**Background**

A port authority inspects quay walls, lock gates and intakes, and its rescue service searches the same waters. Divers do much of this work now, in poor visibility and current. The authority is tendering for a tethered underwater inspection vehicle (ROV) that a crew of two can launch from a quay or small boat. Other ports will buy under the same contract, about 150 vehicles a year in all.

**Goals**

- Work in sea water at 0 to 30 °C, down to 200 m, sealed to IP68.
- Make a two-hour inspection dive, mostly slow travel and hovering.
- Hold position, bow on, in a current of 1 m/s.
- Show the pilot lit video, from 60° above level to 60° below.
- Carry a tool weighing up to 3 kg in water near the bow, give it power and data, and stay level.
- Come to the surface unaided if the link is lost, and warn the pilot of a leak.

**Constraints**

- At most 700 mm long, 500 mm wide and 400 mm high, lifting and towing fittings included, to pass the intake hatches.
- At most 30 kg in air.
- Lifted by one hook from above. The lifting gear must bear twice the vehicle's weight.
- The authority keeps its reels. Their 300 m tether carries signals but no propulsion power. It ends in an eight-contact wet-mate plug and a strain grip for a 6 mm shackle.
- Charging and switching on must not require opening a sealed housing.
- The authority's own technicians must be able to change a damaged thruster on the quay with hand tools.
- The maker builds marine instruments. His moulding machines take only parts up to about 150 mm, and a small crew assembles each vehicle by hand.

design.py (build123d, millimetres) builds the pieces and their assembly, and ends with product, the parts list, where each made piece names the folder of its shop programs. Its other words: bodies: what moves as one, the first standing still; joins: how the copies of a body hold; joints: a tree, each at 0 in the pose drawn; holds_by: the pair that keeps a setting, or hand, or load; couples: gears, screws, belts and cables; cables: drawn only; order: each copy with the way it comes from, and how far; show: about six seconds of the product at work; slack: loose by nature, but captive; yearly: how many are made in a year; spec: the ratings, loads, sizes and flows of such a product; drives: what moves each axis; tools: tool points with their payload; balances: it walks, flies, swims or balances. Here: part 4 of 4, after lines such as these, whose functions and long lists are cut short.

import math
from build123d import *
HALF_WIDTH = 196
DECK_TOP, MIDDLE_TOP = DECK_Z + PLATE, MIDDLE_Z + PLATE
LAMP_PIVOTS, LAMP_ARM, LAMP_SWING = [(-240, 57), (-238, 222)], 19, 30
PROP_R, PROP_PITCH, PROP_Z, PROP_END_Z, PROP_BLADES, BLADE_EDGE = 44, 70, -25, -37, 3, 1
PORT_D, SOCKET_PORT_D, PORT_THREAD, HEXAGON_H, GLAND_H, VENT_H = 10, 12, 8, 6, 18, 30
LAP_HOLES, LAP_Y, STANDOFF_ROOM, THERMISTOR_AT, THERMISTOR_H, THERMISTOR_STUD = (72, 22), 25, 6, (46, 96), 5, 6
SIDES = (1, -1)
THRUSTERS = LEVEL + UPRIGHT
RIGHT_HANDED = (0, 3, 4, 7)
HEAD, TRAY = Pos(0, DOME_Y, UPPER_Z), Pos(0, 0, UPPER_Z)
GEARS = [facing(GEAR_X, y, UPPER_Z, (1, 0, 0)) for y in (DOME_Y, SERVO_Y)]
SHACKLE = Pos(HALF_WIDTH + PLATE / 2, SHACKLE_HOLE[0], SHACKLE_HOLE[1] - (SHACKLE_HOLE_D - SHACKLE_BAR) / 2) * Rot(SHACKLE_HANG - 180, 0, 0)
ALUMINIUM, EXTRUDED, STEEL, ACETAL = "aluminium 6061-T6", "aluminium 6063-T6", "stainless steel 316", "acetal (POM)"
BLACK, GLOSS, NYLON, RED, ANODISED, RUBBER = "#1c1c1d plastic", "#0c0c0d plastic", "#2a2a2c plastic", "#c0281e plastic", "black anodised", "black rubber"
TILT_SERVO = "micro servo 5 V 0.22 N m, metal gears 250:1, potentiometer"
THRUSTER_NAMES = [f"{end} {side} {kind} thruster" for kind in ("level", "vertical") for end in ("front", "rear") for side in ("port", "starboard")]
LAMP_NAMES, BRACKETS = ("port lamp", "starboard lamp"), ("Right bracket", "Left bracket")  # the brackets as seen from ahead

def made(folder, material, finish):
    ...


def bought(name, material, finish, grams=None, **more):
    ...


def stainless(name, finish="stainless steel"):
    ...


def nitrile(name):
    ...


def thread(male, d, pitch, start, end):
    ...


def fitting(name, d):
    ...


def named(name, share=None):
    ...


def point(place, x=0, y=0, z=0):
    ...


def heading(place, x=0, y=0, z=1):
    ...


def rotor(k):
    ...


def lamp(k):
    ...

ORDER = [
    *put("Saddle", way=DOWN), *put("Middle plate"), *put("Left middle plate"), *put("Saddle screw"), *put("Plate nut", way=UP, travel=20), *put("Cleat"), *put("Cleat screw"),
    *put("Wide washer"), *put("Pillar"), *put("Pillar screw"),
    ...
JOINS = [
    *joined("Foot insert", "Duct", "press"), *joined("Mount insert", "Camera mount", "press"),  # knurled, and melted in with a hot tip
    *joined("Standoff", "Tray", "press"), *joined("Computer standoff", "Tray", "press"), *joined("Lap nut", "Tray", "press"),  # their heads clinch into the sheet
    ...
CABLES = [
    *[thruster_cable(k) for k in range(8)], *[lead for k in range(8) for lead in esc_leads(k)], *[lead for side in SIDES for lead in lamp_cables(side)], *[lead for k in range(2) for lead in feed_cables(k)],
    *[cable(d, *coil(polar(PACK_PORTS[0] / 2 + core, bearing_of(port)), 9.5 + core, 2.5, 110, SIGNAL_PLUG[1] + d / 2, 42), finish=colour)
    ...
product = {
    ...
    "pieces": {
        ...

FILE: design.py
        "Depth sensor": fitting("pressure and temperature sensor 30 bar, M10, I2C 3.3 V, with O-ring", PORT_D),
        "Tether socket": fitting("wet-mate bulkhead connector, 8 pins, M12, with O-ring", SOCKET_PORT_D),
        "Tool socket": fitting("wet-mate bulkhead connector, 6 pins, 5 A, M12, with O-ring and dummy plug", SOCKET_PORT_D),
        "Charge socket": fitting("wet-mate bulkhead connector, 2 pins, 10 A, M12, with O-ring and dummy plug", SOCKET_PORT_D),
        "Power switch": fitting("rotary bulkhead switch M10, 30 V 5 A, with O-ring", PORT_D),
        "Battery tube": made("battery_tube", ALUMINIUM, ANODISED),
        "Lower flange": made("lower_flange", ALUMINIUM, ANODISED),
        "Lower radial O-ring": nitrile("ORING 78x3"),
        "Lower face O-ring": nitrile("ORING 70x2.5"),
        "Front cap": made("front_cap", ALUMINIUM, ANODISED),
        "Battery cap": made("battery_cap", ALUMINIUM, ANODISED),
        "Lower cap screw": stainless("ISO4762 M3x14"),
        "Battery": bought("lithium-ion battery 21.6 V 16 Ah, 180 A, with protection and balancing board, thermistor, leak input, alarm contacts, switched output, blocked charge input and 150 A fuse",
                          "PVC", "#2a62b8 plastic", 1900),
        "Battery cup": made("battery_cup", "PA12", NYLON),
        "Leak band": bought("leak sensor tape, two bare wires in a wick, self-adhesive", "PET", RED, 3),
        "Heat sink": made("heat_sink", EXTRUDED, "aluminium"),
        "Sink screw": stainless("ISO4762 M4x50"),
        "Thermistor": bought("temperature sensor NTC 10k with M3 stud", ALUMINIUM, "aluminium", threads=[thread(True, 3, 0.5, (0, 0, 0), (0, 0, -THERMISTOR_STUD))]),
        "Tray": made("tray", "aluminium 5052-H32", "aluminium"),
        "Lap nut": {"bought": "CLINCH M3"},
        "Lap screw": stainless("ISO10642 M3x8"),
        "Tray screw": stainless("ISO7380 M3x8"),
        "Standoff": {"bought": "STANDOFF M3x8"},
        "Board screw": stainless("ISO7380 M3x8"),
        "Computer standoff": {"bought": "STANDOFF M2.5x8"},
        "Computer screw": stainless("ISO7380 M2.5x6"),
        "Control board": made("control_board", "FR4", "green"),
        "Computer": bought("single-board computer Raspberry Pi 4, 5 V 6 W, with heat sink", "FR4", "#1f7a3d plastic", 55),
        "Power board": made("power_board", "FR4", "green"),
        "Thermal pad": bought("thermal gap pad 2 mm, 3 W/m K, soft, self-adhesive", "silicone", "#7d8fa8 plastic"),
        "Tether modem": bought("powerline Ethernet modem 5 V 2.5 W", "FR4", "#1d4f9c plastic", 30),
        "Speed controller": bought("brushless motor driver (ESC) 10-30 V 30 A, reversing, sensorless, with current limit, stall cut-out, thermal cut-back and base plate", "FR4", "#1d4f9c plastic", 21),
        "Controller screw": stainless("ISO7380 M3x8"),
        "Leak probe": bought("leak sensor probe", "FR4", "#c0281e plastic", 1),
        "Compass": bought("three-axis magnetometer module, I2C 3.3 V", "FR4", "#1f7a3d plastic", 2),
        "Camera mount": made("camera_mount", "PA12", NYLON),
        "Mount insert": {"bought": "INSERT M3x4"},
        "Tilt bush": bought("flanged plain bearing 3 x 6 x 4", "phosphor bronze", "brass"),
        "Tilt pin": stainless("ISO2338 3x16"),
        "Camera cradle": made("camera_cradle", "PA12", NYLON),
        "Camera": bought("board camera 1080p, M12 lens, 5 V 1 W", "FR4", GLOSS, 14),
        "Camera screw": stainless("TAPPING 2.2x6.5"),
        "Tilt servo": bought(TILT_SERVO, "ABS", GLOSS, 11),
        "Servo horn": bought(TILT_SERVO, "PA6", GLOSS, 2),
        "Servo screw": stainless("TAPPING 2.2x9.5"),
        "Tilt gear": made("tilt_gear", ACETAL, BLACK),
        "Gear screw": stainless("TAPPING 2.2x6.5"),
        "Lamp body": made("lamp_body", ALUMINIUM, ANODISED),
        "LED module": bought("LED lamp module 10-30 V 15 W 1500 lm, metal core, with driver, thermal cut-back and lens", ALUMINIUM, "#e8e4d0 plastic", 5),
        "Lamp O-ring": nitrile("ORING 22x1.5"),
        "Lamp window": bought("toughened glass window 27 x 3", "glass", "clear"),
        "Bezel": made("bezel", ALUMINIUM, "aluminium"),
        "Bezel screw": stainless("ISO4762 M2.5x8", "blackened steel"),
        "Right bracket": made("right_bracket", ALUMINIUM, ANODISED),
        "Left bracket": made("left_bracket", ALUMINIUM, ANODISED),
        "Bracket set screw": stainless("ISO4026 M3x4"),
        "Bracket washer": stainless("ISO7089 M3", "blackened steel"),
        "Spring washer": stainless("DIN137 M3", "blackened steel"),
        "Bracket screw": stainless("ISO4762 M3x20"),
    },
    "bodies": {
        "frame": [],
        **{name: rotor(k) for k, name in enumerate(THRUSTER_NAMES)},
        "camera": ["Camera cradle-1", "Camera-1", "Tilt gear-1", *named("Camera screw"), *named("Tilt pin"), *named("Gear screw", (0, 2))],
        "servo horn": ["Servo horn-1", "Tilt gear-2", *named("Gear screw", (1, 2))],
        **{name: lamp(k) for k, name in enumerate(LAMP_NAMES)},
        "shackle": ["Shackle-1", "Shackle pin-1"],
    },
    "joins": JOINS,
    "joints": [
        *[{"name": name, "type": "hinge", "on": "frame", "moves": name, "at": point(t, z=PROP_Z), "axis": heading(t)} for name, t in zip(THRUSTER_NAMES, THRUSTERS)],
        {"name": "camera tilt", "type": "hinge", "on": "frame", "moves": "camera", "at": point(HEAD), "axis": [1, 0, 0], "range": [-90, 90]},
        {"name": "servo horn", "type": "hinge", "on": "frame", "moves": "servo horn", "at": point(GEARS[1]), "axis": [1, 0, 0], "range": [-90, 90]},
        # a lamp is aimed by hand; its two screws clamp the bracket to the side plate, and the front one runs in a curved slot
        *[{"name": f"{name} tilt", "type": "hinge", "on": "frame", "moves": name, "at": [SIDES[k] * HALF_WIDTH, *LAMP_PIVOTS[0]], "axis": [1, 0, 0],
           "range": [-LAMP_SWING, LAMP_SWING], "holds_by": [f"{BRACKETS[k]}-1", f"Side plate-{k + 1}"]} for k, name in enumerate(LAMP_NAMES)],
        {"name": "shackle", "type": "hinge", "on": "frame", "moves": "shackle", "at": point(SHACKLE), "axis": [1, 0, 0], "slack": True, "holds_by": "load"},  # swings with the tether's pull
    ],
    "couples": [{"follows": "servo horn", "drive": "camera tilt", "ratio": -1, "between": ["Tilt gear-2", "Tilt gear-1"]}],
    "drives": [
        *[{"joint": name, "by": [f"Motor stator-{k + 1}", f"Magnet ring-{k + 1}"], "rated": 0.45, "peak": 0.6, "speed": 21600} for k, name in enumerate(THRUSTER_NAMES)],
        {"joint": "camera tilt", "by": ["Tilt servo-1", "Servo horn-1"], "rated": 0.08, "peak": 0.2, "speed": 60},
    ],
    "tools": [{"on": "Deck-1", "at": [0, -150, DECK_TOP], "payload_kg": 3}],  # in water, in place of the ballast blocks, ballast bar and keel weights
    "balances": True,  # it swims
    "cables": CABLES,
    "order": ORDER,
    "show": [
        {"light": True, "seconds": 0.4},
        {"move": {name: 720 if k in RIGHT_HANDED else -720 for k, name in enumerate(THRUSTER_NAMES) if k >= 4} | {"camera tilt": 60}, "seconds": 1.8, "steady": True},
        {"move": {name: 1440 if k in RIGHT_HANDED else -1440 for k, name in enumerate(THRUSTER_NAMES)} | {"camera tilt": -60}, "seconds": 2.4, "steady": True},
        {"move": {name: 2160 if k % 2 else 720 for k, name in enumerate(THRUSTER_NAMES) if k < 4} | {"camera tilt": 0}, "seconds": 1.6, "steady": True},
    ],
    "spec": {
        "grams": 22000,
        "watts": 150,  # the mean over a dive; all eight thrusters at their rating and the lamps draw 2200
        "size": [448, 600, 326], "depth_m": 200, "volts": 21.6, "run_hours": 2, "ip": 68, "use": "underwater, sea water",
    },
}
